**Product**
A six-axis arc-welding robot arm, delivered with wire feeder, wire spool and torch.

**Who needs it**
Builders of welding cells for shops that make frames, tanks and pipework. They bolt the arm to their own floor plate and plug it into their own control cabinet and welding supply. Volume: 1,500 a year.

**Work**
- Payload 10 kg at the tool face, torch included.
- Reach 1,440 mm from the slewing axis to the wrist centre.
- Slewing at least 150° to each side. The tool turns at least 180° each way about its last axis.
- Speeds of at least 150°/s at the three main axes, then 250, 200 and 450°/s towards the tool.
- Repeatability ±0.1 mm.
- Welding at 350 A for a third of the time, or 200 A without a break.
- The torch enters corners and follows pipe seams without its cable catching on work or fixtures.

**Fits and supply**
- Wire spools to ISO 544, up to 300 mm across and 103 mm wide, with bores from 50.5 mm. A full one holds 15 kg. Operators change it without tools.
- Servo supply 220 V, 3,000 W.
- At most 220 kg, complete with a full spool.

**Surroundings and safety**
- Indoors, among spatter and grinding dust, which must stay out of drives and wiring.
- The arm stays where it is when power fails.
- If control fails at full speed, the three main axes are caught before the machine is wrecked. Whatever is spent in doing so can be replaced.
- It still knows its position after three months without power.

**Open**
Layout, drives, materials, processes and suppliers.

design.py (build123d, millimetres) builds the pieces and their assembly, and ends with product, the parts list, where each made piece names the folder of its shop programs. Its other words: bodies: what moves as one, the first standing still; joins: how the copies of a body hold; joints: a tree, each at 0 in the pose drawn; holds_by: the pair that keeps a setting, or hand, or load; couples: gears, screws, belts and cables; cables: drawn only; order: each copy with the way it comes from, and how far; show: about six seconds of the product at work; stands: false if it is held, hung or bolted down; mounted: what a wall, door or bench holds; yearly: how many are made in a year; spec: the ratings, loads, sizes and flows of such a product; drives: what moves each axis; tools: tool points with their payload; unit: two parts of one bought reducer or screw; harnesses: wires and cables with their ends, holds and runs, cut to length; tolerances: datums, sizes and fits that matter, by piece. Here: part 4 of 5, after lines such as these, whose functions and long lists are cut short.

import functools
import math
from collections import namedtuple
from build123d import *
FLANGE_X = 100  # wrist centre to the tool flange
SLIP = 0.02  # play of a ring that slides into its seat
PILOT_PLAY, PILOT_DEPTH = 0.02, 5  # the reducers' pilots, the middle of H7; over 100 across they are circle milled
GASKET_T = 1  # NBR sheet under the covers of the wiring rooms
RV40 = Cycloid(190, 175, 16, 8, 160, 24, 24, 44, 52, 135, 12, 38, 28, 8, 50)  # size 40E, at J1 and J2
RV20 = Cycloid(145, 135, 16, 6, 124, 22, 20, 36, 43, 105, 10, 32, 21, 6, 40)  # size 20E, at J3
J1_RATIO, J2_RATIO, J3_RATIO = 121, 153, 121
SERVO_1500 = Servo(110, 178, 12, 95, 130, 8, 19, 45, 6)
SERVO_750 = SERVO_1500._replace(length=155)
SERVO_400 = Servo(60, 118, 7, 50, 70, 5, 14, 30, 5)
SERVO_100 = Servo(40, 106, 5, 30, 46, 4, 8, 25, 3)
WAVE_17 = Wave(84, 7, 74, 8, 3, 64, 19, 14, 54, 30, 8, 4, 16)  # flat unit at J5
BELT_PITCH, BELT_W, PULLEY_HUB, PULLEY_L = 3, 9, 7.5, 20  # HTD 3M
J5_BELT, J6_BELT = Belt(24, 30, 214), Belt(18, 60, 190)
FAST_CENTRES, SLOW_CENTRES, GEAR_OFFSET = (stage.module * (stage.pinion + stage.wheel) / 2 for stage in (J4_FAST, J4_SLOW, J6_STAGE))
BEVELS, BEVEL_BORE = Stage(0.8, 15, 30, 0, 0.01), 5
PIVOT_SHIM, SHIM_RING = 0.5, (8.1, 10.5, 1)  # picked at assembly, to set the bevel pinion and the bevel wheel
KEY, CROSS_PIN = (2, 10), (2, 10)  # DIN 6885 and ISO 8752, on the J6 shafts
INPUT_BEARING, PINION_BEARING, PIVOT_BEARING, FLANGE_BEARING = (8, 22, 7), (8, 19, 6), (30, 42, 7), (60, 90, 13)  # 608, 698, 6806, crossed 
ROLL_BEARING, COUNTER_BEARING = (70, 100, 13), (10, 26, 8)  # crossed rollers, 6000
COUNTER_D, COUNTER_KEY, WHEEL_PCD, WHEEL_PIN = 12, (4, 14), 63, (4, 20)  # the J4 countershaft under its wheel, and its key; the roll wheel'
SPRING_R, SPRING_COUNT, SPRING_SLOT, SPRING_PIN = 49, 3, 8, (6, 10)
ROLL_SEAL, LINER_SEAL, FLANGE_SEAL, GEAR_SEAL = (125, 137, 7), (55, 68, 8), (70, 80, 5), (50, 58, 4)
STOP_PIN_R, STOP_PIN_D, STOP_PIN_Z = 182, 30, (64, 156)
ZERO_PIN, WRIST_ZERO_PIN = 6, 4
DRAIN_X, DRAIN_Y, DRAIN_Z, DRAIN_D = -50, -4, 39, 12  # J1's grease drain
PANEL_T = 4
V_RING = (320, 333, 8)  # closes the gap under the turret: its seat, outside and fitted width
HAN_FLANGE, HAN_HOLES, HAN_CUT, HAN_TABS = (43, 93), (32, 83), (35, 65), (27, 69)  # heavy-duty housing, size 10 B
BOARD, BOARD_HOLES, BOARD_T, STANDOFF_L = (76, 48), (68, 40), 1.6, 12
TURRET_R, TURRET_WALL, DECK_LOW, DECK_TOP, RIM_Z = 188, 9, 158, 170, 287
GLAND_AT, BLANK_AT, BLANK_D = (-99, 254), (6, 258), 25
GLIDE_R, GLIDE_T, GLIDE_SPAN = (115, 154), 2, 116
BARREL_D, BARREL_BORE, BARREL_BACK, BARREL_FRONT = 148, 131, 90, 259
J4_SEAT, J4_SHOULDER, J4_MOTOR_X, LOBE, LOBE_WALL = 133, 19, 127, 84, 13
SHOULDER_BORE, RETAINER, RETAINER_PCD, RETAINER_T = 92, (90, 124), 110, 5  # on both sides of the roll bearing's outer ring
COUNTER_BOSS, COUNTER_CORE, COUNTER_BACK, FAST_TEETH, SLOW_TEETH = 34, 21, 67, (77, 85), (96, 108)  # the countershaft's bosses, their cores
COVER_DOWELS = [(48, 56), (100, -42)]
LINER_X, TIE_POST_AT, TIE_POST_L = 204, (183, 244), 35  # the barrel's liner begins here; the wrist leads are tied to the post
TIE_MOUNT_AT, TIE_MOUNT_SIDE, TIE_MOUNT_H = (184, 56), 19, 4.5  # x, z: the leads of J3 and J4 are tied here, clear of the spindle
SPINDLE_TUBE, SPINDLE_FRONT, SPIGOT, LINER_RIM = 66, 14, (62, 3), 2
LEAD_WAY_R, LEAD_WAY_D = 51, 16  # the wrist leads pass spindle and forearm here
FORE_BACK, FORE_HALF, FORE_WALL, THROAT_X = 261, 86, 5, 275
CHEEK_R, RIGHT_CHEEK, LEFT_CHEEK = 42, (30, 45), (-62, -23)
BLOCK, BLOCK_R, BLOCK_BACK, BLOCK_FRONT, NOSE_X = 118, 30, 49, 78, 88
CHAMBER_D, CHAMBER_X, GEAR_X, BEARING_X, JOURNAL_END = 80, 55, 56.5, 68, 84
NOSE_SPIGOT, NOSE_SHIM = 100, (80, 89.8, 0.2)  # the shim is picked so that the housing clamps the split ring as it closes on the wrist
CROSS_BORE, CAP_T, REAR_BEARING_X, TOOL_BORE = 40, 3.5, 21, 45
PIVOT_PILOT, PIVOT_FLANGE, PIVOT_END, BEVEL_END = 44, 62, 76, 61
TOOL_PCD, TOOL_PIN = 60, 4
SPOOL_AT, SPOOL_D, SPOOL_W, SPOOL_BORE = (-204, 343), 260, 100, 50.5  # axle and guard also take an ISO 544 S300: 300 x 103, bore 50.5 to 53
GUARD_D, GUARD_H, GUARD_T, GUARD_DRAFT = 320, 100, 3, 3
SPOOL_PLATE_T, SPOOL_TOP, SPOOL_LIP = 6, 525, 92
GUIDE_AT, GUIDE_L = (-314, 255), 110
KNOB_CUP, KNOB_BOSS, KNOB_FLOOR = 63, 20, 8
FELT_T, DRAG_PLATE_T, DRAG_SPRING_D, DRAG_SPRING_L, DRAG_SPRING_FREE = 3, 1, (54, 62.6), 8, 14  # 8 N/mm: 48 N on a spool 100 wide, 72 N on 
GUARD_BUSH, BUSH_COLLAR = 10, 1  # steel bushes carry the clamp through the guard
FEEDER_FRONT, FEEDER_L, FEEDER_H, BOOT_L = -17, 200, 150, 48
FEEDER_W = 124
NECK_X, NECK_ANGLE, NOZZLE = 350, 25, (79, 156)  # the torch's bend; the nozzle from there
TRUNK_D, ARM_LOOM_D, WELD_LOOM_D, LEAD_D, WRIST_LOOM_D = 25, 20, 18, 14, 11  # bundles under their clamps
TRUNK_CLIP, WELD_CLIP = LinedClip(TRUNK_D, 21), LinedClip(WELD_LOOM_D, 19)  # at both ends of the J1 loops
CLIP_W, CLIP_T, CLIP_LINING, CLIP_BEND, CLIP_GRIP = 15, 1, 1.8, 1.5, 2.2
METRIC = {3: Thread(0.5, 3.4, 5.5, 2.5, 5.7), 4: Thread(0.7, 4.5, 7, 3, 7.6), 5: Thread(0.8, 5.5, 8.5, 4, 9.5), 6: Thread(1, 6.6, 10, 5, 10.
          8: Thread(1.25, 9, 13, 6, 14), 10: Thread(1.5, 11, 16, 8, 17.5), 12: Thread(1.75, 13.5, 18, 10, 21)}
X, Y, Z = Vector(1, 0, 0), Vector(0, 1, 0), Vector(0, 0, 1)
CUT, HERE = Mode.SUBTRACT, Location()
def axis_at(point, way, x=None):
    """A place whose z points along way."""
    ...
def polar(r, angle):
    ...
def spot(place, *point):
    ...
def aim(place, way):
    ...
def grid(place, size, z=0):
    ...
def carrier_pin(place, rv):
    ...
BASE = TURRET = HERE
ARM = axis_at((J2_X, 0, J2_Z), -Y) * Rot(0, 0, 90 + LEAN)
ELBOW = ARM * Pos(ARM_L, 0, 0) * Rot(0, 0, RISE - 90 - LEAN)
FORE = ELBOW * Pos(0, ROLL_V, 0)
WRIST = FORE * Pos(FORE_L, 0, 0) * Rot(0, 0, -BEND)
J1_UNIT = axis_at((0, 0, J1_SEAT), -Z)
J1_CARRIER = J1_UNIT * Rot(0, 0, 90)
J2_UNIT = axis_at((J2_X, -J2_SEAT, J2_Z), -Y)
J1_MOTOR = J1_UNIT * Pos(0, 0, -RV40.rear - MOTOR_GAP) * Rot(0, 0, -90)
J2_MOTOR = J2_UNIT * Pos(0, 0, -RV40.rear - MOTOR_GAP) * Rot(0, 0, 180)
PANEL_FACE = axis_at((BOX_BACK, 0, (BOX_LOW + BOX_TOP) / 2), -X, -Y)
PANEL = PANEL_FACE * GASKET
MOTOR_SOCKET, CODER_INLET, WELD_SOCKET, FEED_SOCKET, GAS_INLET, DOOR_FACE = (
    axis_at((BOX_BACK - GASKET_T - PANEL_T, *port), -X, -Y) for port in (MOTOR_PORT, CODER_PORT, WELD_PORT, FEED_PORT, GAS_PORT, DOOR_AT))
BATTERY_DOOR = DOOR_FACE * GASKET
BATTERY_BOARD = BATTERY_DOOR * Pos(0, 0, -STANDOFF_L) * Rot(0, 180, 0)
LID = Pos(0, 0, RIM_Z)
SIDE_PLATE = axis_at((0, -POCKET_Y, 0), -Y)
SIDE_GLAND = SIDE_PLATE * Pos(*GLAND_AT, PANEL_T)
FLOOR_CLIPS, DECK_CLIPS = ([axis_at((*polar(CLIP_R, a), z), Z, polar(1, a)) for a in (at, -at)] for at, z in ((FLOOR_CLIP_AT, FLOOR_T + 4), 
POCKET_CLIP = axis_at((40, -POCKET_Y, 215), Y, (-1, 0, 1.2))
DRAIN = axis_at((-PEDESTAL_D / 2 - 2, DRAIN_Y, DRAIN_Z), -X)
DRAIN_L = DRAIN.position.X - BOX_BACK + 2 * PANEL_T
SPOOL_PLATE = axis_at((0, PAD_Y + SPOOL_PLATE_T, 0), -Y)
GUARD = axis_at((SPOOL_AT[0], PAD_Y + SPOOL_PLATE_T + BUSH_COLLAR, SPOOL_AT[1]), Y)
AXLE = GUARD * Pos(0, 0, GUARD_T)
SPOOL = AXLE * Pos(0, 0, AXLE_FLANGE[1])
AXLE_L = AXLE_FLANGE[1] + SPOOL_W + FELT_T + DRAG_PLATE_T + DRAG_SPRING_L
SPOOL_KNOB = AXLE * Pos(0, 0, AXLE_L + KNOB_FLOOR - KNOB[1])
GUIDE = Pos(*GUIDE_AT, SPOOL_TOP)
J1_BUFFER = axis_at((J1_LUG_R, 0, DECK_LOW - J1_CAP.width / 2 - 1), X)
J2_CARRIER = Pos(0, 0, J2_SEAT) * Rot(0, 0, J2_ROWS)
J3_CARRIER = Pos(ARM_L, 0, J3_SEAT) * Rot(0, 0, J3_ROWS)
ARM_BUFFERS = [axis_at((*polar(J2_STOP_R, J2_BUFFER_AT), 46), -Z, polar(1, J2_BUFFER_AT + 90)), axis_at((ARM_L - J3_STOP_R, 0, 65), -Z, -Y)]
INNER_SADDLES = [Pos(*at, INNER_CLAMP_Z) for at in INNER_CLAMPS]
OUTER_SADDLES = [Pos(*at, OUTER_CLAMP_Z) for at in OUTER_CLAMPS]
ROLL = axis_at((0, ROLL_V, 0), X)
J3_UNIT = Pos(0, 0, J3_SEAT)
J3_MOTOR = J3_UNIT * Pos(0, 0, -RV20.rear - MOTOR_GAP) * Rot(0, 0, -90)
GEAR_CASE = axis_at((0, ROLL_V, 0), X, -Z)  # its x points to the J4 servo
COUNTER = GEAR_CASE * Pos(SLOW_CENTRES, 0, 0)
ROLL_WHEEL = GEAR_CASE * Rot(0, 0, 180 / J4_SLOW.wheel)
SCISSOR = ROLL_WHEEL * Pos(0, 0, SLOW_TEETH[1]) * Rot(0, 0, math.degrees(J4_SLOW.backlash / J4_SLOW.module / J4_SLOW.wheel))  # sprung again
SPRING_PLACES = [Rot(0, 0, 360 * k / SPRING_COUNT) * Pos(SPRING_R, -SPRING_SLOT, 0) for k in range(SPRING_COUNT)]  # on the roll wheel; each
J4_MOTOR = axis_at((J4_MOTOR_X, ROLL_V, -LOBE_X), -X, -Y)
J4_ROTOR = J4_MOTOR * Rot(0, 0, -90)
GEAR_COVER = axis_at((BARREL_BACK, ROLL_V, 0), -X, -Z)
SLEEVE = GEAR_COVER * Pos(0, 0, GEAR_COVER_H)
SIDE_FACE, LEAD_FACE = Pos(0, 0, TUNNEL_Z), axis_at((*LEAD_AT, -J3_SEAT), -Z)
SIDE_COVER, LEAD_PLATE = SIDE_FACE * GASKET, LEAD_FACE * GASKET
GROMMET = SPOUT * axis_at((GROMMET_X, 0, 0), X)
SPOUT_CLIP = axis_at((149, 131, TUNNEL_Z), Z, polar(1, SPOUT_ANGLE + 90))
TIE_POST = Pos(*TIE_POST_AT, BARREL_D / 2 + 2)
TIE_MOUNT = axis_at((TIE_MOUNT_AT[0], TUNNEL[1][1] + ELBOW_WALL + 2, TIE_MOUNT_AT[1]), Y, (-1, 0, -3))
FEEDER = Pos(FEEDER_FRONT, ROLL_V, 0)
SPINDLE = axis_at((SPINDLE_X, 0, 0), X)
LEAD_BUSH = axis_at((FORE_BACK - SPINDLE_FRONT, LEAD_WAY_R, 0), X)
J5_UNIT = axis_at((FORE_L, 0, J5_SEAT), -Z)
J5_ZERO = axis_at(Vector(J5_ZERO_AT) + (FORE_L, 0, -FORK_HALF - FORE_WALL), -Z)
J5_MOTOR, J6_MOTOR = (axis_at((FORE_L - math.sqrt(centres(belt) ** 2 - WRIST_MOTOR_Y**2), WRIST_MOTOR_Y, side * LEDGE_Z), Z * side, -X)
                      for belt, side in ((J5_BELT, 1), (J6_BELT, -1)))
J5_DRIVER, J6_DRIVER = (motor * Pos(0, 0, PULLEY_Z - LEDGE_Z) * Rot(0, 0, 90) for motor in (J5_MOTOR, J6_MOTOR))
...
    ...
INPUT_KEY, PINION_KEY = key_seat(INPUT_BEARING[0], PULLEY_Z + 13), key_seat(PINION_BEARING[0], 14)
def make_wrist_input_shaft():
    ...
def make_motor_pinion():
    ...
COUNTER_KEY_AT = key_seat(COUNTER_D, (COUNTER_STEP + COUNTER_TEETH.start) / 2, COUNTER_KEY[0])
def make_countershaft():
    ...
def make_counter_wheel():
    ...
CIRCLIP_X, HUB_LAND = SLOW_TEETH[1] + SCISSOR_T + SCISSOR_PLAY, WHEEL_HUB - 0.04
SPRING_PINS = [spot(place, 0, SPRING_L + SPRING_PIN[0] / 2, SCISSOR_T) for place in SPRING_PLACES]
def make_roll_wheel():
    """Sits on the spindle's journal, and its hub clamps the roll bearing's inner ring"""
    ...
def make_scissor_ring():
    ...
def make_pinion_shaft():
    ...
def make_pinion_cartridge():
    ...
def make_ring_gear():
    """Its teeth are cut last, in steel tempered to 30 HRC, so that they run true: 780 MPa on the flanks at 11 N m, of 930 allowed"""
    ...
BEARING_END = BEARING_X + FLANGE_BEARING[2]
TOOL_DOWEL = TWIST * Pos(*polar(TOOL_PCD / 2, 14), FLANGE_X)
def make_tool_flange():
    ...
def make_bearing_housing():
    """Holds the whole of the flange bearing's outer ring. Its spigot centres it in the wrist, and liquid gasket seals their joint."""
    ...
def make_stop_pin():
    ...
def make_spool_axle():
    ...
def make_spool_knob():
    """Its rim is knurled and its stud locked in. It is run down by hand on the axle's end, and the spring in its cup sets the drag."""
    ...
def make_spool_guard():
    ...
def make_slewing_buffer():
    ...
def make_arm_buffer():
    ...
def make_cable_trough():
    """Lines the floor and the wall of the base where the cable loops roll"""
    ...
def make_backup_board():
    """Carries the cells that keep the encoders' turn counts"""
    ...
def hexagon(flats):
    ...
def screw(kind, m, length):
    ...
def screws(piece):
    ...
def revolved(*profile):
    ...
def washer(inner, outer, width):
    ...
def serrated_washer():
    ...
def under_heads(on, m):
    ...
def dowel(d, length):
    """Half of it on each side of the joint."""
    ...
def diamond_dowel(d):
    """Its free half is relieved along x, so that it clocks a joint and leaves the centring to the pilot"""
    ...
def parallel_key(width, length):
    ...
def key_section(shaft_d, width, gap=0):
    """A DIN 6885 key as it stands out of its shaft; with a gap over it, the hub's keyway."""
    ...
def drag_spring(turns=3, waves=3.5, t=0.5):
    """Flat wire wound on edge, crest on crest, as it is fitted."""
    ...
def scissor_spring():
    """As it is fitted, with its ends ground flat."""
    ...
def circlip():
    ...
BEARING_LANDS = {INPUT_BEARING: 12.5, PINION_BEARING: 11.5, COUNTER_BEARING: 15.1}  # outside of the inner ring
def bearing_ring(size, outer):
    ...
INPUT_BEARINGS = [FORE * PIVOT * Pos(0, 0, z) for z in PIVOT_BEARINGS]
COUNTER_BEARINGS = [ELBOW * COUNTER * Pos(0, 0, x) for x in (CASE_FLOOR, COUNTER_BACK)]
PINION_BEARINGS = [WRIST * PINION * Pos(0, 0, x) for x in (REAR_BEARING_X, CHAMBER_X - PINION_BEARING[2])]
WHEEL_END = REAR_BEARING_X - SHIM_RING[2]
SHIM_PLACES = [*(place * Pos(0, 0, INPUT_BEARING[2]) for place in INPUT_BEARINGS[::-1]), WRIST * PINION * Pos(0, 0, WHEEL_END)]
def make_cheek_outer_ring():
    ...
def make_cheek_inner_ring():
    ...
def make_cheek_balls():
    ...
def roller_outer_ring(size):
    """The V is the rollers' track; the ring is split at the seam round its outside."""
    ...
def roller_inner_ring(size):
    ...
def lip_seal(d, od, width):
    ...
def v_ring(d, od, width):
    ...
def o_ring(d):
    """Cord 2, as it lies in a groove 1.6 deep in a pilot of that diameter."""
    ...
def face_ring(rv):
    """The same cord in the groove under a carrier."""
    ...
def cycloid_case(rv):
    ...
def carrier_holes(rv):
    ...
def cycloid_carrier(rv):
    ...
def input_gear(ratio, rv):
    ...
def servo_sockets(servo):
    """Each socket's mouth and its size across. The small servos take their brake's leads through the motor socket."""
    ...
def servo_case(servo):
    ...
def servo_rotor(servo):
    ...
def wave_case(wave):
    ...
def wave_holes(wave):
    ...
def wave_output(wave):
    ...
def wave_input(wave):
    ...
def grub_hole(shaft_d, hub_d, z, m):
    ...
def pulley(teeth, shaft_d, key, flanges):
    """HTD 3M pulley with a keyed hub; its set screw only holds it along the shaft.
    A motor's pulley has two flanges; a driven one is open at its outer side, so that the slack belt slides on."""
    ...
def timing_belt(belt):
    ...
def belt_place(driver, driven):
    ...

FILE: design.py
def bevel_gear(teeth, mate, shaft_d, hub_d, end, key, holes):
    """A straight bevel gear with the apex of its pitch cone at the origin."""
    cone, far = math.atan2(teeth, mate), BEVELS.module * math.hypot(teeth, mate) / 2
    near, back = 1 - 4.4 / far, far * math.tan(cone)

    def heel(height, side=0):
        """A point of a flank on the back cone, so many modules over the pitch cone."""
        r = (back + height * BEVELS.module) * math.cos(cone)
        angle = side * half_tooth(BEVELS.module, teeth / math.cos(cone), 0, BEVELS.backlash / 2, back + height * BEVELS.module) / math.cos(cone)
        return Vector(r * math.cos(angle), r * math.sin(angle), far * math.cos(cone) - height * BEVELS.module * math.sin(cone))

    heights, middle = (-1.4, -0.8, -0.5, -0.25, 0, 0.3, 0.6, 0.95), heel(0).normalized()
    section = [heel(h, 1) for h in heights] + [heel(h, -1) for h in heights[::-1]]
    tooth = Solid.make_loft([Wire.make_polygon([p * (f * far / p.dot(middle)) for p in section]) for f in (near + 0.01, 0.99)], ruled=True)
    root, nose = heel(-1.25), min(hub_d, BEARING_LANDS[PINION_BEARING])
    with BuildPart() as gear:
        turned([(shaft_d, root.Z * near), (2 * root.X * near, root.Z * near), (2 * root.X, root.Z), (max(2 * root.X - 1.5, hub_d), root.Z + 1.5), (hub_d, root.Z + 1.6),
                (hub_d, end - 3), (nose, end - 2.5), (nose, end), (shaft_d, end)])
        machine(*holes)
        if key:
            pad(key_section(shaft_d, key, 0.2), 0, end, mode=CUT)
        with PolarLocations(0, teeth):
            add(tooth)
    return gear.part


WHEEL_THREAD = grub_hole(PINION_BEARING[0], 16, 12, WHEEL_GRUB.m)
BEVEL_PINION = (BEVELS.pinion, BEVELS.wheel, BEVEL_BORE, 10.4, BEVEL_END - GEAR_OFFSET, 0, [Drill("cross pin", [spot(PINION_PIN, 0, -GEAR_OFFSET, 6)], X, CROSS_PIN[0], 12)])
BEVEL_WHEEL = (BEVELS.wheel, BEVELS.pinion, PINION_BEARING[0] + SLIP, 16, WHEEL_END, KEY[0], WHEEL_THREAD)


def clip_eye(d):
    return Vector(d / 2 + 10, 0, d / 2 + 2)


@functools.cache
def p_clip(d, m=6, band=15):
    with BuildPart() as clip:
        pad(oblong(-7, clip_eye(d).X, -band / 2, band / 2), 0, 2)
        pad(discs(d + 3.6), -band / 2, band / 2, axis_at(clip_eye(d), Y))
        pad(discs(d - 0.2), -band / 2, band / 2, axis_at(clip_eye(d), Y), CUT)
        pad(discs(METRIC[m].clear), 0, 2, mode=CUT)
    return clip.part


def lined_eye(clip):
    return Vector(clip.reach, 0, clip.d / 2 + CLIP_LINING + CLIP_T)


def lined_places(clip, k):
    return [places[k] * Pos(clip.reach, 0, 0) * Rot(0, 0, 180) for places in (FLOOR_CLIPS, DECK_CLIPS)]


@functools.cache
def clip_band(clip):
    eye, leg, tip = lined_eye(clip).Z, CLIP_GRIP - CLIP_T / 2, clip.reach + CLIP_W / 2
    r, bend = eye - CLIP_T / 2, CLIP_BEND + CLIP_T / 2
    fall = math.degrees(math.asin((eye - leg - bend) / (r + bend)))
    knee = polar(r + bend, fall)[0]
    with BuildPart() as band:
        with BuildLine(Plane.XZ) as path:
            Line((tip, CLIP_T / 2), (0, CLIP_T / 2))
            CenterArc((0, eye), r, -90, -270 - fall)
            CenterArc((knee, leg + bend), bend, 180 - fall, 90 + fall)
            Line((knee, leg), (tip, leg))
        with BuildSketch(Plane(axis_at((tip, 0, CLIP_T / 2), -X))):
            Rectangle(CLIP_W, CLIP_T)
        sweep(path=path.line)
        pad(discs(6.4, (clip.reach, 0)), -5, 5, mode=CUT)
        fillet(band.edges().filter_by(Axis.Z).group_by(Axis.X)[-1], 0.4 * CLIP_W)
    return band.part


@functools.cache
def clip_lining(clip):
    """A channel that grips the band's edges; the screw presses its lips flat on the face below."""
    with BuildPart() as lining:
        with BuildSketch(Plane.YZ) as channel:
            add(oblong(-CLIP_W / 2 - 1.2, CLIP_W / 2 + 1.2, -0.8, CLIP_T + CLIP_LINING))
            add([Pos(0, CLIP_T / 2) * centred((CLIP_W + 0.1, CLIP_T + 0.1)), oblong(2 - CLIP_W / 2, CLIP_W / 2 - 2, -1, 0)], mode=CUT)
        extrude(amount=clip.d / 3, dir=X)
        revolve(channel.sketch, Axis((0, 0, lined_eye(clip).Z), Y), 295)
        split(bisect_by=Plane.XY)
    return lining.part


@functools.cache
def saddle(d, span):
    with BuildPart() as clamp:
        pad(centred((16, span + 13), 3), 0, 2)
        pad(corners([(-d / 2 - 1.5, 0, 0), (d / 2 + 1.5, 0, 0), (d / 2 + 1.5, d + 1.5, d / 2 + 1), (-d / 2 - 1.5, d + 1.5, d / 2 + 1)]), -8, 8, ALONG)
        pad(corners([(-d / 2, 0, 0), (d / 2, 0, 0), (d / 2, d, d / 2 - 0.5), (-d / 2, d, d / 2 - 0.5)]), -8, 8, ALONG, CUT)
        pad(discs(METRIC[5].clear, (0, span / 2), (0, -span / 2)), 0, 2, mode=CUT)
    return clamp.part


@functools.cache
def gland(thread, d):
    with BuildPart() as piece:
        turned([(0, -9), (thread, -9), (thread, 17), (thread - 3, 21), (0, 21)])
        pad(hexagon(thread + 4), 0, 4)
        pad(hexagon(thread + 4), 7, 15)
        pad(discs(d), -9, 21, mode=CUT)
    return piece.part


@functools.cache
def lock_nut(thread):
    with BuildPart() as nut:
        pad(hexagon(thread + 5), 0, 4)
        pad(discs(thread), 0, 4, mode=CUT)
    return nut.part


@functools.cache
def standoff():
    with BuildPart() as piece:
        pad(hexagon(5.5), 0, STANDOFF_L)
        pad(discs(3), 0, STANDOFF_L, mode=CUT)
    return piece.part


def tie_mount():
    with BuildPart() as mount:
        pad(centred((TIE_MOUNT_SIDE, TIE_MOUNT_SIDE), 2), 0, 1.5)
        pad(centred((9, 5)), 1.5, TIE_MOUNT_H)
        pad(centred((5, 6)), 1.5, 3.2, mode=CUT)
    return mount.part


def tie_post():
    with BuildPart() as post:
        pad(hexagon(7), 0, TIE_POST_L)
        pad(discs(4), -8, 0)
    return post.part


@functools.cache
def socket_housing():
    """Heavy-duty bulkhead housing, size 10 B, with two locking levers."""
    lever = [(14, 10, 3), (26, 8, 3), (50, 30, 6), (46, 47, 4), (30, 47, 2), (33, 36, 3)]
    with BuildPart() as housing:
        for turn in (0, 180):
            for x in (-23, 20):
                pad(corners(lever), x, x + 3, Rot(0, 0, turn) * ALONG)
            pad(discs(7, (33.5, 43)), -20, 20, Rot(0, 0, turn) * ALONG)
        pad(centred(HAN_FLANGE, 4), 0, 4)
        pad(centred((41, 73), 4), 4, 28)
        pad(centred(HAN_CUT), 0, 28, mode=CUT)
        pad(centred(HAN_TABS), 6, 8, mode=CUT)
        pad(discs(METRIC[SOCKET_FIX.m].clear, *grid(HERE, HAN_HOLES)), 0, 4, mode=CUT)
    return housing.part


@functools.cache
def socket_insert(male):
    """The motors' inlet has the pins, so that the cabinet's live cable ends in shrouded sockets; the encoders' is the other way round."""
    with BuildPart() as insert:
        pad(centred(HAN_CUT), -10, 24)
        pad(centred(HAN_TABS), 6, 8)  # fixing tabs
        if male:
            pad(centred([size - 4 for size in HAN_CUT], 2), 12, 24, mode=CUT)
        with Locations((0, 0, 17 if male else 21)), GridLocations(5, 7, 6, 7):
            Cylinder(0.8 if male else 1.2, 10, mode=Mode.ADD if male else CUT)
    return insert.part


def drain_pipe():
    with BuildPart() as pipe:
        turned([(4.5, -10), (8, -10), (8, 0), (DRAIN_D, 0), (DRAIN_D, DRAIN_L), (8, DRAIN_L), (8, DRAIN_L - 12), (4.5, DRAIN_L - 13)])
        pad(hexagon(DRAIN_D + 1), DRAIN_L - 40, DRAIN_L - 30)
        pad(discs(4.5), 0, DRAIN_L, mode=CUT)
    return pipe.part


FEEDER_HOLES_OWN = [Drill("foot", FEEDER_FIX.tapped(FEEDER).points, -Y, FEEDER_FIX.m, 14)]
FEEDER_INLET, FEEDER_OUTLET = Vector(-FEEDER_L - 92, 0, 0), Vector(14, 0, 0)
FEEDER_PORT, FEEDER_CONTROL = Vector(14, -62, 6), Vector(2, -62, -22)  # welding current and gas; control lines
FEEDER_SIGNAL = Vector(7, -18, -26)  # the torch's collision loop


def feeder_case():
    half, top = FEEDER_W / 2, FEEDER_H / 2
    with BuildPart() as case:
        pad(oblong(-FEEDER_L, 0, -top, top, 6), 24 - half, half - 4)
        pad(oblong(4 - FEEDER_L, -4, 6 - top, top - 4, 4), 24 - half, half - 8, mode=CUT)
        pad(oblong(-FEEDER_L + 4, -46, -top - 10, -top), -36, 30)  # insulating foot
        for z, side in ((30, 1), (-36, -1)):  # its rails and their screws
            pad(oblong(-FEEDER_L + 4, -46, -top - 10, -top - 2), z - 3, z + 3)
            add([axis_at((x, -top - 6, z + 3 * side), Z * side) * screw("Button", 4, 4) for x in (-176, -66)])
        for x in (-156, -46):
            for y in (44, 24, -16, -36, -56):  # louvres
                pad(corners([(y + 3, half - 5, 0), (y + 13, half - 5, 0), (y + 3, half, 0)]), x - 28, x + 28, ALONG)
                pad(oblong(x - 27, x + 27, y - 5, y + 2.5, 2), half - 9, half, mode=CUT)
        for x in (-156, -38):  # hinges of the lid
            pad(oblong(top - 1, top + 17, 24 - half, 56 - half, 5), x - 12, x + 12, ALONG)
        pad(discs(6, (top + 6, 44 - half)), -156, -38, ALONG)  # their rod
        turned([(0, FEEDER_INLET.X), (14, FEEDER_INLET.X), (26, -FEEDER_L - 16), (40, -FEEDER_L - 16), (40, -FEEDER_L), (0, -FEEDER_L)], ALONG)
        pad(discs(24), 0, FEEDER_OUTLET.X, ALONG)
        for port, d in ((FEEDER_PORT, 24), (FEEDER_CONTROL, 19), (FEEDER_SIGNAL, 9)):
            pad(discs(d), -port.X - 3, 0, axis_at(port, X))
        pad(discs(22, (38, 14)), -FEEDER_L - 9, -FEEDER_L, ALONG)  # inching button
        machine(*FEEDER_HOLES_OWN)
    return case.part


WINDOW, LATCH = (-162, -38, -38, 40), (-100, -42)


def feeder_window():
    with BuildPart() as pane:
        pad(oblong(*WINDOW, 4), -FEEDER_W / 2, 3 - FEEDER_W / 2)
        pad(discs(40, LATCH), -FEEDER_W / 2, 0, mode=CUT)
    return pane.part


def feeder_lid():
    half, top = FEEDER_W / 2, FEEDER_H / 2
    with BuildPart() as lid:
        pad(oblong(-FEEDER_L, 0, -top, top, 6), -half, 24 - half)
        chamfer(lid.faces().sort_by(Axis.Z)[0].edges(), 4)
        pad(oblong(4 - FEEDER_L, -4, 4 - top, top - 4, 4), 3 - half, 0, mode=CUT)
        add(feeder_window(), mode=CUT)
    return lid.part


def feeder_latch():
    with BuildPart() as latch:
        pad(discs(24, LATCH), -FEEDER_W / 2 - 3, -FEEDER_W / 2)
        pad(Pos(*LATCH) * centred((6, 22), 2), -FEEDER_W / 2 - 11, -FEEDER_W / 2 - 3)
    return latch.part


def feeder_drive():
    """Geared motor, drive plate, four rolls and two pressure knobs"""
    with BuildPart() as drive:
        pad(oblong(-160, -40, -50, 45, 8), 10, 18)
        pad(discs(42, (-40, FEEDER_W / 2 - 29)), -190, -70, ALONG)
        pad(oblong(-80, -20, -60, 0, 8), 18, FEEDER_W / 2 - 8)
        pad(discs(30, *grid(Pos(-100, 0, 0), (50, 31))), -7, 10)
        for x in (-148, -52):
            pad(discs(16), 10, 64, axis_at((x, 0, 4), Y))
    return drive.part


def feeder_nipple():
    with BuildPart() as nipple:
        pad(hexagon(22), 0, 8)
        turned([(0, 8), (20, 8), (20, 24), (15, 26), (15, 34), (0, 34)])
    return nipple.part


def torch_plug():
    """The torch cable's power pin, with its union nut and boot; the liner is drawn out through it."""
    return revolved((24, -10), (30, -10), (30, 6), (28, 8), (23, BOOT_L), (0, BOOT_L), (0, 0), (24, 0))


TORCH_D, TORCH_BACK, SWIVEL_END, LINER = 32, 130, 164, (2, 4.5)


def swivel_pin(gap=0):
    """The swivel's contact pin and its collar, which turn in the torch body"""
    return [(14 + gap, SWIVEL_END + gap), (14 + gap, 176 - gap), (18 + gap, 176 - gap), (18 + gap, 180 + gap), (5, 180 + gap)]


TORCH_SIGNAL = Vector(SWIVEL_END - 7, 0, 12.5)


def torch_swivel():
    """Beside the power terminal it has a socket for the collision switch, which it reaches by two slip rings"""
    with BuildPart() as swivel:
        turned([(5, TORCH_BACK), (TORCH_D, TORCH_BACK), (TORCH_D, SWIVEL_END), *swivel_pin()], TWIST)
        pad(oblong(TORCH_BACK, TORCH_SIGNAL.X, -TORCH_D, TORCH_D), TORCH_SIGNAL.Z - 4, TORCH_D, mode=CUT)  # room for its plug
    return swivel.part


def torch_liner():
    with BuildPart() as liner:
        with BuildLine():
            FilletPolyline((TORCH_BACK + 1, 0), (NECK_X, 0), spot(NECK, 0, 0, NOZZLE[0]), radius=60)
        with BuildSketch(Plane.YZ.offset(TORCH_BACK + 1)):
            Circle(LINER[1] / 2)
            Circle(LINER[0] / 2, mode=CUT)
        sweep()
    return liner.part


def torch_mount():
    with BuildPart() as mount:
        pad(discs(FLANGE_SEAL[0]), FLANGE_X, FLANGE_X + 20, ALONG)
        pad(corners([(FLANGE_X + 10, -30, 0), (FLANGE_X + 24, -46, 4), (200, -46, 6), (222, -22, 0), (190, -22, 0), (184, -36, 3), (FLANGE_X + 26, -36, 3), (FLANGE_X + 20, -30, 0)]), -10, 10)
        pad(discs(48), 192, 222, ALONG)
        pad(oblong(194, 220, 0, 32, 3), -10, 12)
        pad(discs(TORCH_D), 185, 223, ALONG, CUT)
        pad(discs(TOOL_BORE), FLANGE_X, FLANGE_X + 21, ALONG, CUT)
        pad(oblong(190, 224, 0, 34), -1, 1, mode=CUT)  # clamping slit
        machine(TOOL_FIX.sunk(8, 12), TORCH_FIX.sunk(9.5, 12), TOOL_FIX.clear(), TORCH_FIX.clear(), *TORCH_THREAD, Drill("dowel", [TOOL_DOWEL.position], -X, TOOL_PIN, 6))
    return mount.part


TORCH_THREAD = [Drill("clamp", TORCH_FIX.tapped().points, -Z, TORCH_FIX.m, 11)]


def torch_neck():
    with BuildPart() as neck:
        with BuildLine():
            FilletPolyline((335, 0), (NECK_X, 0), spot(NECK, 0, 0, NOZZLE[0]), radius=60)
        with BuildSketch(Plane.YZ.offset(335)):
            Circle(8)
            Circle(2.5, mode=CUT)
        sweep()
        turned([(5, 312), (32, 312), (32, 333), (28, 335), (5, 335)], ALONG)
        pad(oblong(316, 334, -25, -12, 3), -7, 7)
        add([Pos(x, -20.5, 7) * screw("Cap", 4, 4) for x in (321, 329)])  # the neck's clamp screws
    return neck.part


# ================================================================ Assembly
if __name__ == "__main__":
    motor_plate, arm_buffer, forearm_gasket = make_motor_plate(), make_arm_buffer(), make_forearm_gasket()
    assembly = Compound(children=[
        BASE * make_base(),  # Base-1
        BASE * make_cable_trough(),  # Cable trough-1
        Pos(-STOP_PIN_R, 0, 0) * make_stop_pin(),  # Stop pin-1
        Pos(0, 0, DECK_LOW - V_RING[2]) * v_ring(*V_RING),  # Slewing seal-1
        DRAIN * drain_pipe(),  # Drain pipe-1
        PANEL * make_connector_panel(),  # Connector panel-1
        PANEL_FACE * make_panel_gasket(),  # Panel gasket-1
        DOOR_FACE * make_door_gasket(),  # Door gasket-1
        MOTOR_SOCKET * socket_housing(),  # Inlet housing-1
        CODER_INLET * socket_housing(),  # Socket housing-1
        MOTOR_SOCKET * socket_insert(True),  # Pin insert-1
        CODER_INLET * socket_insert(False),  # Socket insert-1
        WELD_SOCKET * revolved((0, -22), (16, -22), (16, -12), (30, -12), (30, 0), (42, 0), (42, 6), (34, 8), (32, 22), (13, 22), (13, 0), (0, 0)),  # Welding socket-1
        FEED_SOCKET * revolved((0, -12), (20, -12), (20, 0), (27, 0), (27, 3), (22, 3), (22, 16), (17, 16), (17, 4), (0, 4)),  # Feeder socket-1
        GAS_INLET * revolved((4, -14), (14, -14), (14, 0), (20, 0), (20, 5), (12, 5), (12, 20), (4, 20)),  # Gas inlet-1
        WELD_SOCKET * Pos(0, 0, -PANEL_T - 4) * lock_nut(30),  # Lock nut M30-1
        GAS_INLET * Pos(0, 0, -PANEL_T - 4) * lock_nut(14),  # Lock nut M14-1
        FEED_SOCKET * Pos(0, 0, -PANEL_T - 4) * lock_nut(20),  # Lock nut M20-1
        BATTERY_DOOR * make_battery_door(),  # Battery door-1
        *[axis_at(p, X) * standoff() for p in grid(BATTERY_DOOR, BOARD_HOLES)],  # Standoff
        BATTERY_BOARD * make_backup_board(),  # Backup board-1
        *[place * clip_band(TRUNK_CLIP) for place in lined_places(TRUNK_CLIP, 0)],  # Trunk clip
        *[place * clip_lining(TRUNK_CLIP) for place in lined_places(TRUNK_CLIP, 0)],  # Trunk clip lining
        *[place * clip_band(WELD_CLIP) for place in lined_places(WELD_CLIP, 1)],  # Welding cable clip
        *[place * clip_lining(WELD_CLIP) for place in lined_places(WELD_CLIP, 1)],  # Welding cable clip lining
        POCKET_CLIP * p_clip(ARM_LOOM_D, POCKET_CLIP_FIX.m, 9),  # Pocket clip-1
        ELBOW * SPOUT_CLIP * p_clip(ARM_LOOM_D),  # Spout clip-1
        *[link * Pos(point) * serrated_washer() for link, point in EARTH_POINTS],  # Earth lock washer

        J1_UNIT * cycloid_case(RV40),  # Slewing reducer case-1
        J1_CARRIER * cycloid_carrier(RV40),  # Slewing reducer carrier-1
        J1_MOTOR * input_gear(J1_RATIO, RV40),  # Slewing reducer input gear-1
        J1_UNIT * Pos(0, 0, -8) * o_ring(RV40.pilot),  # Slewing reducer O-ring-1
        J1_UNIT * face_ring(RV40),  # Slewing reducer output O-ring-1
        J2_UNIT * cycloid_case(RV40),  # Shoulder reducer case-1
        ARM * J2_CARRIER * cycloid_carrier(RV40),  # Shoulder reducer carrier-1
        J2_MOTOR * input_gear(J2_RATIO, RV40),  # Shoulder reducer input gear-1
        J2_UNIT * Pos(0, 0, -8) * o_ring(RV40.pilot),  # Shoulder reducer O-ring-1
        ARM * J2_CARRIER * face_ring(RV40),  # Shoulder reducer output O-ring-1
        *[carrier_pin(place, RV40) * diamond_dowel(RV40.pin) for place in (J1_CARRIER, ARM * J2_CARRIER)],  # Carrier dowel
        *[motor * servo_case(SERVO_1500) for motor in (J1_MOTOR, J2_MOTOR)],  # Main servo
        *[motor * servo_rotor(SERVO_1500) for motor in (J1_MOTOR, J2_MOTOR)],  # Main servo rotor
        *[motor * Pos(0, 0, 2.5) * o_ring(SERVO_1500.pilot) for motor in (J1_MOTOR, J2_MOTOR, ELBOW * J3_MOTOR)],  # Servo O-ring
        TURRET * make_turret(),  # Turret-1
        Pos(0, 0, DECK_LOW - GLIDE_T) * make_deck_glide(),  # Deck glide-1
        LID * make_turret_lid(),  # Turret lid-1
        SIDE_PLATE * make_turret_side_plate(),  # Turret side plate-1
        SIDE_GLAND * gland(32, WELD_LOOM_D),  # Welding cable gland-1
        SIDE_GLAND * Pos(0, 0, -PANEL_T - 4) * lock_nut(32),  # Lock nut M32-1
        SIDE_PLATE * Pos(*BLANK_AT, PANEL_T) * revolved((0, 1.5), (BLANK_D, 1.5), (BLANK_D + 3, 0), (BLANK_D + 0.4, 0), (BLANK_D + 0.4, -6), (BLANK_D - 3, -7), (BLANK_D - 3, 0), (0, 0)),  # Blanking plug-1
        J1_BUFFER * make_slewing_buffer(),  # Slewing buffer-1
        SPOOL_PLATE * make_spool_bracket(),  # Spool bracket-1
        GUARD * make_spool_guard(),  # Spool guard-1
        *[axis_at(p, -Y) * revolved((6.6, 0), (GUARD_BUSH, 0), (GUARD_BUSH, GUARD_T), (16, GUARD_T), (16, GUARD_T + BUSH_COLLAR), (6.6, GUARD_T + BUSH_COLLAR)) for p in AXLE_FIX.tapped().points],  # Guard bush
        AXLE * make_spool_axle(),  # Spool axle-1
        SPOOL * revolved((SPOOL_BORE, 0), (SPOOL_D, 0), (SPOOL_D, 4), (SPOOL_D - 4, 4), (SPOOL_D - 4, SPOOL_W - 4), (SPOOL_D, SPOOL_W - 4), (SPOOL_D, SPOOL_W),
                         (146, SPOOL_W), (146, SPOOL_W - 2), (140, SPOOL_W - 2), (140, SPOOL_W), (SPOOL_BORE, SPOOL_W)),  # Wire spool-1
        SPOOL * Pos(0, 0, SPOOL_W) * washer(SPOOL_BORE, KNOB_CUP - 1, FELT_T),  # Drag washer-1
        SPOOL * Pos(0, 0, SPOOL_W + FELT_T) * make_drag_plate(),  # Drag plate-1
        AXLE * Pos(0, 0, AXLE_L - DRAG_SPRING_L) * drag_spring(),  # Drag spring-1
        SPOOL_KNOB * make_spool_knob(),  # Spool knob-1
        GUIDE * revolved((3, -34), (7, -34), (12, -20), (12, 0), (27, 0), (16, GUIDE_L), (3, GUIDE_L)),  # Hose guide-1
        GUIDE * Pos(0, 0, -SPOOL_PLATE_T - 4) * lock_nut(12),  # Lock nut M12-1

        ARM * make_lower_arm(),  # Lower arm-1
        *[ARM * place * arm_buffer for place in ARM_BUFFERS],  # Arm buffer
        *[ARM * place * saddle(ARM_LOOM_D, 50) for place in INNER_SADDLES],  # Inner saddle clamp
        *[ARM * place * saddle(WELD_LOOM_D, 38) for place in OUTER_SADDLES],  # Outer saddle clamp

        ELBOW * J3_UNIT * cycloid_case(RV20),  # Elbow reducer case-1
        ARM * J3_CARRIER * cycloid_carrier(RV20),  # Elbow reducer carrier-1
        ELBOW * J3_MOTOR * input_gear(J3_RATIO, RV20),  # Elbow reducer input gear-1
        ELBOW * J3_UNIT * Pos(0, 0, -8) * o_ring(RV20.pilot),  # Elbow reducer O-ring-1
        ARM * J3_CARRIER * face_ring(RV20),  # Elbow reducer output O-ring-1
        carrier_pin(ARM * J3_CARRIER, RV20) * diamond_dowel(RV20.pin),  # Elbow carrier dowel-1
        ELBOW * J3_MOTOR * servo_case(SERVO_750),  # Elbow servo-1
        ELBOW * J3_MOTOR * servo_rotor(SERVO_750),  # Elbow servo rotor-1
        ELBOW * make_elbow_housing(),  # Elbow housing-1
        ELBOW * GEAR_COVER * make_gear_cover(),  # Gear cover-1
        ELBOW * SIDE_COVER * make_elbow_side_cover(),  # Elbow side cover-1
        ELBOW * SIDE_FACE * make_side_cover_gasket(),  # Side cover gasket-1
        ELBOW * SIDE_COVER * GROMMET * make_spout_grommet(),  # Spout grommet-1
        ELBOW * LEAD_FACE * make_lead_plate_gasket(),  # Lead plate gasket-1
        ELBOW * SLEEVE * make_guide_sleeve(),  # Guide sleeve-1
        ELBOW * ROLL * make_barrel_liner(),  # Barrel liner-1
        ELBOW * TIE_POST * tie_post(),  # Tie post-1
        ELBOW * TIE_MOUNT * tie_mount(),  # Tie mount-1

        ELBOW * LEAD_PLATE * make_lead_plate(),  # Lead plate-1
        ELBOW * LEAD_PLATE * Pos(0, 0, PANEL_T) * gland(25, LEAD_D),  # Lead gland-1
        ELBOW * LEAD_PLATE * Pos(0, 0, -4) * lock_nut(25),  # Lock nut M25-1
        ELBOW * ROLL * Pos(0, 0, J4_SEAT) * roller_outer_ring(ROLL_BEARING),  # Roll bearing outer ring-1
        ELBOW * ROLL * Pos(0, 0, J4_SEAT) * roller_inner_ring(ROLL_BEARING),  # Roll bearing inner ring-1
        ELBOW * GEAR_CASE * Pos(0, 0, J4_SEAT - RETAINER_T) * make_bearing_retainer(),  # Bearing retainer-1
        ELBOW * J4_MOTOR * servo_case(SERVO_400),  # Roll servo-1
        ELBOW * J4_ROTOR * servo_rotor(SERVO_400),  # Roll servo rotor-1
        ELBOW * J4_ROTOR * make_motor_pinion(),  # Motor pinion-1
        ELBOW * COUNTER * Rot(0, 0, 180) * make_countershaft(),  # Countershaft-1
        ELBOW * COUNTER * make_counter_wheel(),  # Counter wheel-1
        ELBOW * COUNTER * Rot(0, 0, 180) * COUNTER_KEY_AT * parallel_key(*COUNTER_KEY),  # Countershaft key-1
        *[place * bearing_ring(COUNTER_BEARING, False) for place in COUNTER_BEARINGS],  # Countershaft bearing inner ring
        *[place * bearing_ring(COUNTER_BEARING, True) for place in COUNTER_BEARINGS],  # Countershaft bearing outer ring
        ELBOW * ROLL_WHEEL * make_roll_wheel(),  # Roll wheel-1
        ELBOW * WHEEL_PIN_AT * washer(2.4, *WHEEL_PIN),  # Wheel pin-1
        ELBOW * SCISSOR * make_scissor_ring(),  # Scissor ring-1
        *[ELBOW * SCISSOR * Pos(p - Z * SPRING_PIN[1] / 2) * dowel(*SPRING_PIN) for p in SPRING_PINS],  # Scissor pin
        *[ELBOW * ROLL_WHEEL * place * axis_at((0, 0, SLOW_TEETH[1] - SPRING_SLOT / 2), Y) * scissor_spring() for place in SPRING_PLACES],  # Scissor spring
        ELBOW * GEAR_CASE * Pos(0, 0, CIRCLIP_X) * circlip(),  # Circlip-1
        ELBOW * GEAR_COVER * Pos(*COVER_DOWELS[0]) * dowel(TOOL_PIN, 10),  # Cover dowel-1
        ELBOW * GEAR_COVER * axis_at((*COVER_DOWELS[1], 0), Z, Vector(COVER_DOWELS[1]) - Vector(COVER_DOWELS[0])) * diamond_dowel(TOOL_PIN),  # Cover diamond pin-1
        ELBOW * GEAR_COVER * axis_at((0, 0, COVER_BOSS_Z + LINER_SEAL[2]), -Z) * lip_seal(*LINER_SEAL),  # Liner seal-1
        ELBOW * ROLL * Pos(0, 0, BARREL_FRONT) * Rot(180, 0, 0) * lip_seal(*ROLL_SEAL),  # Roll seal-1
        ELBOW * FEEDER_BRACKET * make_feeder_bracket(),  # Feeder bracket-1
        ELBOW * FEEDER * feeder_case(),  # Feeder case-1
        ELBOW * FEEDER * feeder_lid(),  # Feeder lid-1
        ELBOW * FEEDER * feeder_window(),  # Feeder window-1
        ELBOW * FEEDER * feeder_latch(),  # Feeder latch-1
        ELBOW * FEEDER * feeder_drive(),  # Feeder drive-1
        ELBOW * FEEDER * axis_at((-FEEDER_L, -57, 20), -X) * feeder_nipple(),  # Feeder nipple-1
        ELBOW * FEEDER * axis_at(FEEDER_OUTLET, X) * torch_plug(),  # Torch cable plug-1

        FORE * SPINDLE * make_roll_spindle(),  # Roll spindle-1
        FORE * SPINDLE * make_spindle_liner(),  # Spindle liner-1
        FORE * LEAD_BUSH * revolved((WRIST_LOOM_D, -2), (LEAD_WAY_D + 3, -2), (LEAD_WAY_D + 3, 0), (LEAD_WAY_D, 0), (LEAD_WAY_D, SPINDLE_FRONT), (LEAD_WAY_D - 0.4, SPINDLE_FRONT),
                                    (LEAD_WAY_D - 0.4, SPINDLE_FRONT + FORE_FIX.grip + 0.8), (WRIST_LOOM_D, SPINDLE_FRONT + FORE_FIX.grip + 0.8)),  # Lead bush-1
        FORE * make_forearm(),  # Forearm-1
        *[FORE * Pos(0, 0, z) * forearm_gasket for z in (FORE_HALF, -FORE_HALF - GASKET_T)],  # Forearm gasket
        FORE * J5_ZERO * revolved((0, 1.5), (6, 1.5), (7, 0), (WRIST_ZERO_PIN, 0), (WRIST_ZERO_PIN, -4), (3, -5), (0, -5)),  # Zero hole plug-1
        FORE * Pos(0, 0, FORE_HALF + GASKET_T) * make_right_forearm_cover(),  # Right forearm cover-1
        FORE * Pos(0, 0, -FORE_HALF - GASKET_T) * make_left_forearm_cover(),  # Left forearm cover-1
        *[FORE * motor * servo_case(SERVO_100) for motor in (J5_MOTOR, J6_MOTOR)],  # Wrist servo
        *[FORE * motor * Rot(0, 0, 90) * servo_rotor(SERVO_100) for motor in (J5_MOTOR, J6_MOTOR)],  # Wrist servo rotor
        *[FORE * motor * motor_plate for motor in (J5_MOTOR, J6_MOTOR)],  # Motor plate
        FORE * J5_DRIVER * pulley(J5_BELT.driver, SERVO_100.shaft, SERVO_100.key, 2),  # Bend motor pulley-1
        FORE * J5_DRIVEN * pulley(J5_BELT.driven, SERVO_100.shaft, SERVO_100.key, 1),  # Bend pulley-1
        FORE * belt_place(J5_DRIVER, J5_DRIVEN) * timing_belt(J5_BELT),  # Bend belt-1
        FORE * J6_DRIVER * pulley(J6_BELT.driver, SERVO_100.shaft, SERVO_100.key, 2),  # Twist motor pulley-1
        FORE * J6_DRIVEN * pulley(J6_BELT.driven, INPUT_BEARING[0], KEY[0], 1),  # Twist pulley-1
        FORE * belt_place(J6_DRIVER, J6_DRIVEN) * timing_belt(J6_BELT),  # Twist belt-1
        FORE * J5_UNIT * wave_case(WAVE_17),  # Bend reducer case-1
        WRIST * J5_OUTPUT * wave_output(WAVE_17),  # Bend reducer output-1
        FORE * J5_UNIT * wave_input(WAVE_17),  # Bend reducer wave generator-1
        FORE * PIVOT * make_wrist_pivot(),  # Wrist pivot-1
        FORE * PIVOT * Pos(0, 0, PIVOT_FACE) * make_pivot_shim(),  # Pivot shim-1
        FORE * J6_SHAFT * make_wrist_input_shaft(),  # Wrist input shaft-1
        *[place * washer(*SHIM_RING) for place in SHIM_PLACES],  # Shim ring
        *[place * parallel_key(*KEY) for place in (FORE * J6_SHAFT * INPUT_KEY, WRIST * PINION * PINION_KEY)],  # Parallel key
        FORE * J6_SHAFT * PINION_PIN * Pos(0, 0, -CROSS_PIN[1] / 2) * washer(1.2, *CROSS_PIN),  # Cross pin-1
        FORE * J6_SHAFT * Pos(0, 0, GEAR_OFFSET) * bevel_gear(*BEVEL_PINION),  # Bevel pinion-1
        FORE * PIVOT * Pos(0, 0, PIVOT_START) * make_cheek_inner_ring(),  # Pivot bearing inner ring-1
        FORE * PIVOT * Pos(0, 0, PIVOT_START) * make_cheek_balls(),  # Pivot bearing balls-1
        FORE * PIVOT * Pos(0, 0, PIVOT_START) * make_cheek_outer_ring(),  # Pivot bearing outer ring-1
        *[place * bearing_ring(INPUT_BEARING, False) for place in INPUT_BEARINGS],  # Input bearing inner ring
        *[place * bearing_ring(INPUT_BEARING, True) for place in INPUT_BEARINGS],  # Input bearing outer ring
        *[place * bearing_ring(PINION_BEARING, False) for place in PINION_BEARINGS],  # Pinion bearing inner ring
        *[place * bearing_ring(PINION_BEARING, True) for place in PINION_BEARINGS],  # Pinion bearing outer ring

        WRIST * make_wrist_housing(),  # Wrist housing-1
        WRIST * Pos(0, 0, LEFT_CHEEK[1] - CAP_T) * revolved((0, 0), (CROSS_BORE, 0), (CROSS_BORE, CAP_T), (0, CAP_T)),  # Sealing cap-1
        WRIST * PINION * make_pinion_shaft(),  # Pinion shaft-1
        WRIST * PINION * bevel_gear(*BEVEL_WHEEL),  # Bevel wheel-1
        WRIST * CARTRIDGE * make_pinion_cartridge(),  # Pinion cartridge-1
        PINION_BEARINGS[0] * Pos(0, 0, PINION_BEARING[2]) * washer(PINION_BEARING[0] + 0.1, 11, CHAMBER_X - REAR_BEARING_X - 2 * PINION_BEARING[2]),  # Spacer sleeve-1
        WRIST * TWIST * Pos(0, 0, CHAMBER_X - GEAR_SEAL[2]) * lip_seal(*GEAR_SEAL),  # Gear seal-1
        WRIST * RING * make_ring_gear(),  # Ring gear-1
        WRIST * TWIST * Pos(0, 0, BEARING_X) * roller_inner_ring(FLANGE_BEARING),  # Flange bearing inner ring-1
        WRIST * TWIST * Pos(0, 0, BEARING_X) * roller_outer_ring(FLANGE_BEARING),  # Flange bearing outer ring-1
        WRIST * TWIST * make_bearing_housing(),  # Bearing housing-1
        WRIST * TWIST * Pos(0, 0, BEARING_END) * washer(*NOSE_SHIM),  # Bearing shim-1
        WRIST * TWIST * Pos(0, 0, NOSE_X) * Rot(180, 0, 0) * lip_seal(*FLANGE_SEAL),  # Flange seal-1
        WRIST * TWIST * make_tool_flange(),  # Tool flange-1
        WRIST * TOOL_DOWEL * dowel(TOOL_PIN, 10),  # Dowel pin-1
        WRIST * torch_mount(),  # Torch mount-1
        WRIST * torch_swivel(),  # Torch swivel-1
        WRIST * TWIST * revolved(*swivel_pin(0.1)[::-1], (24, SWIVEL_END + 0.1), (24, 184), (TORCH_D, 184), (TORCH_D, 222), (41, 222), (41, 290), (28, 300), (28, 312), (5, 312)),  # Torch body-1
        WRIST * TWIST * Pos(0, 0, SWIVEL_END + 0.5) * washer(24, TORCH_D - 1, 19.5),  # Torch coupling nut-1
        WRIST * torch_liner(),  # Torch liner-1
        WRIST * TWIST * Pos(0, 0, 238) * washer(41, 50, 40),  # Torch collision sleeve-1
        WRIST * torch_neck(),  # Torch neck-1
        WRIST * NECK * revolved((12, NOZZLE[0]), (21, NOZZLE[0]), (21, NOZZLE[1] - 18), (18, NOZZLE[1]), (15, NOZZLE[1]), (17, NOZZLE[0] + 20), (12, NOZZLE[0] + 20)),  # Gas nozzle-1
        WRIST * NECK * revolved((1.3, NOZZLE[0]), (12, NOZZLE[0]), (12, NOZZLE[1] - 32), (8, NOZZLE[1] - 30), (6, NOZZLE[1] - 2), (1.3, NOZZLE[1] - 2)),  # Contact tip-1

        *under_heads("Bonded seal", 5),  # Bonded seal M5
        *under_heads("Bonded seal", 8),  # Bonded seal M8
        *under_heads("Conical washer", 10),  # Conical washer M10
        *under_heads("Conical washer", 12),  # Conical washer M12
        *screws("Button screw M3x6"),  # Button screw M3x6
        *screws("Button screw M3x6 with thread lock"),  # Button screw M3x6 with thread lock
        *screws("Button screw M4x6 with thread lock"),  # Button screw M4x6 with thread lock
        *screws("Button screw M4x8 with thread lock"),  # Button screw M4x8 with thread lock
        *screws("Button screw M5x12"),  # Button screw M5x12
        *screws("Button screw M5x12 with thread lock"),  # Button screw M5x12 with thread lock
        *screws("Button screw M5x16 with thread lock"),  # Button screw M5x16 with thread lock
        *screws("Button screw M6x10 with thread lock"),  # Button screw M6x10 with thread lock
        *screws("Button screw M6x12 with thread lock"),  # Button screw M6x12 with thread lock
        *screws("Button screw M8x10"),  # Button screw M8x10
        *screws("Cap screw M3x12 with thread lock"),  # Cap screw M3x12 with thread lock
        *screws("Cap screw M3x16 with thread lock"),  # Cap screw M3x16 with thread lock
        *screws("Cap screw M4x8"),  # Cap screw M4x8
        *screws("Cap screw M4x8 with thread lock"),  # Cap screw M4x8 with thread lock
        *screws("Cap screw M4x10 with thread lock"),  # Cap screw M4x10 with thread lock
        *screws("Cap screw M4x12 with thread lock"),  # Cap screw M4x12 with thread lock
        *screws("Cap screw M4x16 with thread lock"),  # Cap screw M4x16 with thread lock
        *screws("Cap screw M4x20 with thread lock"),  # Cap screw M4x20 with thread lock
        *screws("Cap screw M5x16 with thread lock"),  # Cap screw M5x16 with thread lock
        *screws("Cap screw M5x20 with thread lock"),  # Cap screw M5x20 with thread lock
        *screws("Cap screw M5x30 with thread lock"),  # Cap screw M5x30 with thread lock
        *screws("Cap screw M6x16 with thread lock"),  # Cap screw M6x16 with thread lock
        *screws("Cap screw M6x20 with thread lock"),  # Cap screw M6x20 with thread lock
        *screws("Cap screw M6x25 with thread lock"),  # Cap screw M6x25 with thread lock
        *screws("Cap screw M6x35 with thread lock"),  # Cap screw M6x35 with thread lock
        *screws("Cap screw M6x55 with thread lock"),  # Cap screw M6x55 with thread lock
        *screws("Cap screw M6x65 with thread lock"),  # Cap screw M6x65 with thread lock
        *screws("Cap screw M8x25 with thread lock"),  # Cap screw M8x25 with thread lock
        *screws("Cap screw M8x40 with thread lock"),  # Cap screw M8x40 with thread lock
        *screws("Cap screw M10x20 with thread lock"),  # Cap screw M10x20 with thread lock
        *screws("Cap screw M10x30 with thread lock"),  # Cap screw M10x30 with thread lock
        *screws("Cap screw M12x35 with thread lock"),  # Cap screw M12x35 with thread lock
        *screws("Set screw M4x4 with thread lock"),  # Set screw M4x4 with thread lock
        *screws("Set screw M4x5 with thread lock"),  # Set screw M4x5 with thread lock
        *screws("Set screw M4x10 with thread lock"),  # Set screw M4x10 with thread lock
        *screws("Set screw M8x25 with thread lock"),  # Set screw M8x25 with thread lock
    ])


# ================================================================ Product
BLUE, BLACK = "#0a6cf0 paint", "#232323 paint"


def made(name, material, finish, **more):
    return {name: {"folder": name.lower().replace(" ", "_"), "material": material, "finish": finish, **more}}


def bought(name, sold_as, material, finish, grams, **more):
    return {name: {"bought": sold_as, "material": material, "finish": finish, "grams": grams, **more}}


def threads(holes):
    return [{"male": False, "d": h.d, "pitch": METRIC[h.d].pitch, "from": p, "to": p - h.way * h.depth} for h in holes for p in h.points]


def thread(male, d, z0, z1, pitch=1.5):
    return [{"male": male, "d": d, "pitch": pitch, "from": [0, 0, z0], "to": [0, 0, z1]}]


def servo_unit(name, watts, torque, brake, grams, rotor_grams, **rotor):
    sold_as = f"AC servo motor 220 V {watts} W, {torque} N m, 3000 rpm, 5000 at most, with keyed shaft, shaft seal, 24 V spring brake {brake} N m and 17-bit multi-turn absolute encoder"
    return bought(name, sold_as, "aluminium", BLACK, grams) | bought(f"{name} rotor", sold_as, "steel", "bright steel", rotor_grams, **rotor)


def cycloid_unit(name, sold_as, rv, finish, grams):
    return (bought(f"{name} case", sold_as, "alloy steel", finish, grams[0]) | bought(f"{name} carrier", sold_as, "alloy steel", "grey steel", grams[1], threads=threads(carrier_holes(rv)))
            | bought(f"{name} input gear", sold_as, "hardened steel", "bright steel", 235) | bought(f"{name} O-ring", f"O-ring {rv.pilot - 4} x 2 NBR", "rubber NBR", "black rubber", 2)
            | bought(f"{name} output O-ring", f"O-ring {groove_d(rv) - 2} x 2 NBR", "rubber NBR", "black rubber", 2))


def wave_unit(name, sold_as, wave, grams):
    return (bought(f"{name} case", sold_as, "alloy steel", "grey steel", grams[0]) | bought(f"{name} wave generator", sold_as, "alloy steel", "bright steel", grams[2])
            | bought(f"{name} output", sold_as, "bearing steel", "bright steel", grams[1], threads=threads(wave_holes(wave))))


def belt_set(name, belt, bores):
    pieces = bought(f"{name} belt", f"timing belt HTD 3M, 3 mm pitch, {BELT_W} wide, endless, {belt.teeth * BELT_PITCH} long", "rubber", "black rubber", round(belt.teeth * 0.06), flexible=True)
    for piece, teeth, d in zip((f"{name} motor pulley", f"{name} pulley"), belt, bores):
        pieces |= bought(piece, f"timing pulley HTD 3M, {teeth} teeth, {BELT_W} mm belt, bore {d} with keyway", "aluminium 6061", "aluminium", round(8 + 0.027 * (0.9 * teeth**2 - d**2)),
                         threads=threads(grub_hole(d, d + 9, 4, 4)))
    return pieces


def lined_clip(name, d, grams):
    sold_as = f"P-clip DIN 3016 with rubber profile, {d}, band {CLIP_W}"
    return bought(name, sold_as, "steel", "zinc steel", grams[0]) | bought(f"{name} lining", sold_as, "rubber", "black rubber", grams[1], flexible=True)


def clips(k):
    """The two lined clips on the floor (1) or under the deck (2)."""
    return [f"{loom} clip{part}-{k}" for loom in ("Trunk", "Welding cable") for part in ("", " lining")]


def copies(*things):
    """Names of copies, from screw sets and from names, which are the first copy unless they have a number."""
    return [name for t in things for name in (t.copies + t.rings if isinstance(t, Screws) else [t if t[0] == "@" or t.rpartition("-")[2].isdigit() else f"{t}-1"])]


def put(things, way=None, travel=60, link=HERE):
    return {"put": copies(*([things] if isinstance(things, str) else things)), **({} if way is None else {"from": aim(link, way), "travel": travel})}


def drive_in(*sets):
    return [put(names, s.way, s.length + 4, s.link) for s in sets for names in (s.rings, s.copies) if names]


def group(name, *steps):
    return {"group": name, "steps": list(steps)}


def main_servo(name, case, rotor, gear, seal, place, end_screw, fixing):
    return [group(name, put([case, rotor]), put(seal, Z, 60, place), put(gear, Z, 50, place), *drive_in(end_screw)), put(f"@{name}", -Z, 400, place), *drive_in(fixing)]


def hang(belt):
    """An endless belt is laid loose round its motor's pulley, before it meets the other one."""
    return {"put": copies(belt), "in_place": "wound"}


def wrist_servo(name, k, place, fixing, grub, plate_screws):
    """The servo brings its belt over the open side of the driven pulley, is drawn back to tension it, and only then screwed down."""
    return [group(f"{name} servo", put([f"Wrist servo-{k}", f"Wrist servo rotor-{k}"]), put(f"Motor plate-{k}", Z, 30, FORE * place), *drive_in(fixing),
                  put(f"{name} motor pulley", Z, 30, FORE * place), *drive_in(grub), hang(f"{name} belt")),
            put(f"@{name} servo", Z, 130, FORE * place), *drive_in(plate_screws)]


def pilot_fit(place, z, d):
    return {"at": spot(place, 0, (d + PILOT_PLAY) / 2, z), "size": [-PILOT_PLAY, 0.025], "ra": 1.6}


def carrier_fits(carrier, rv):
    """The pin's hole is placed from its own pilot: in the same set-up, or by a jig that seats there."""
    return [pilot_fit(carrier, rv.out - 2, rv.out_d), {"at": spot(carrier_pin(carrier, rv), 0, 0, 4), "size": "H7", "position": 0.08}]


def hinge(name, on, moves, place, span=None, way=Z):
    return {"name": name, "type": "hinge", "on": on, "moves": moves, "at": place.position, "axis": aim(place, way), **({"range": span} if span else {})}


def bearing(name, k):
    return [f"{name} bearing inner ring-{k}", f"{name} bearing outer ring-{k}"]


def ringed(name, pin, way):
    """A cycloidal reducer with its O-ring and dowel; way points toward its servo."""
    return group(name, put([f"{name} case", f"{name} carrier"]), put(f"{name} O-ring", way, 30), put(pin, -way, 30))


# ---- Wiring. The controller and the welding supply stand in cabinets of their own; their cables end at the base's panel.
# Rails:    220 V three-phase from six servo drives, by the motor socket: J1 and J2 6 A (18 A peak), J3 4 A (12), J4 2.6 A (7.8), J5 and J6 1.1 A (3.3)
#           24 V 2.7 A from six brake outputs, on two cores to each servo: 0.6 A at J1 to J3, 0.3 A at J4 to J6
#           5 V 0.9 A and an RS-485 pair from each drive's encoder input, by the encoder socket and six screened cables; each screen's drain wire
#           has a contact of its own in every plug (37 to 42 at the base), and is earthed at its drive
#           3.6 V 0.4 mA from the backup board, joined to those cables at the encoder socket
#           24 V 4 A from the welding supply, by the feeder socket: feed motor, its encoder and the gas valve
#           welding current 350 A for a third of the time, 200 A without end, by the welding socket, the feeder and the torch line
# Earth:    from the motor socket's leading PE contact to a stud on the base, and on from stud to stud: turret, lower arm, elbow, forearm; a core to every servo
# Stop:     the stop buttons of cabinet and pendant, and the torch's collision switch (by torch line and feeder cable), cut the drives' torque and drop all brakes
# Loops:    motor and feeder leads are fine single cores and the welding lead is three, so that the loops of J1 can roll in the base; there they lie in braided sleeves.
#           Outside the castings they lie in closed sleeves, which end in the glands of their plugs
SERVO_LEADS = {1: (1, 6, 0.6), 2: (1, 6, 0.6), 3: (0.75, 4, 0.6), 4: (0.5, 2.6, 0.3), 5: (0.5, 1.1, 0.3), 6: (0.5, 1.1, 0.3)}  # mm2, motor and brake amps


def end(on, by, place, point, out, **more):
    return {"on": on, "by": by, "at": spot(place, point), "out": aim(place, out), "row": aim(place, Y), **more}


def servo_ends(k, on, place, servo, *plugs):
    return {f"J{k} {use}": end(on, by, place, mouth, X, row=aim(place, Z), fitted_in_place=k > 2) for by, (use, (mouth, _)) in zip(plugs, servo_sockets(servo).items())}


def motor_wires(k, start, finish=None, wire=None):
    """A servo's six cores between two plugs, each given with its first pin; without a finish they run to the servo."""
    size, amps, brake = SERVO_LEADS[k]
    leads = [(f"U{k}", "brown", amps), (f"V{k}", "black", amps), (f"W{k}", "grey", amps), ("PE", "green-yellow", 0), (f"BRAKE{k}", "red", brake), ("BRAKE0", "blue", brake)]
    near, far = ([f"{plug}.{first + n}" for n in range(6)] for plug, first in (start, finish or (f"J{k} motor", 1)))
    if k < 4:
        far[4:] = [f"J{k} brake.{n}" for n in (1, 2)]
    wires = [wire or f"{mm2} mm2 flex" for mm2 in (*[size] * 4, 0.5, 0.5)]
    return [[net, a, b, f"{kind} 600 V {colour}", current] for a, b, kind, (net, colour, current) in zip(near, far, wires, leads)]


def encoder_cable(k, start, finish=None):
    """The same for its encoder; each plug is given with its first pin and that of the screen."""
    leads = [("+5V", "red", 0.15), ("GND", "black", 0.15), (f"DATA{k}+", "blue", 0.02), (f"DATA{k}-", "violet", 0.02), (f"BAT{k}", "brown", 0.001), ("GND", "white", 0.001), ("SCREEN", "grey", 0)]
    plugs = (start, finish or (f"J{k} encoder", 1, 7))
    near, far = ([*range(first, first + 6), screen] for _, first, screen in plugs)
    return {"kind": "7x0.14 screened robot cable", "from": plugs[0][0], "to": plugs[1][0],  # three twisted pairs and the drain wire
            "cores": [[net, str(a), str(b), colour, current] for a, b, (net, colour, current) in zip(near, far, leads)]}
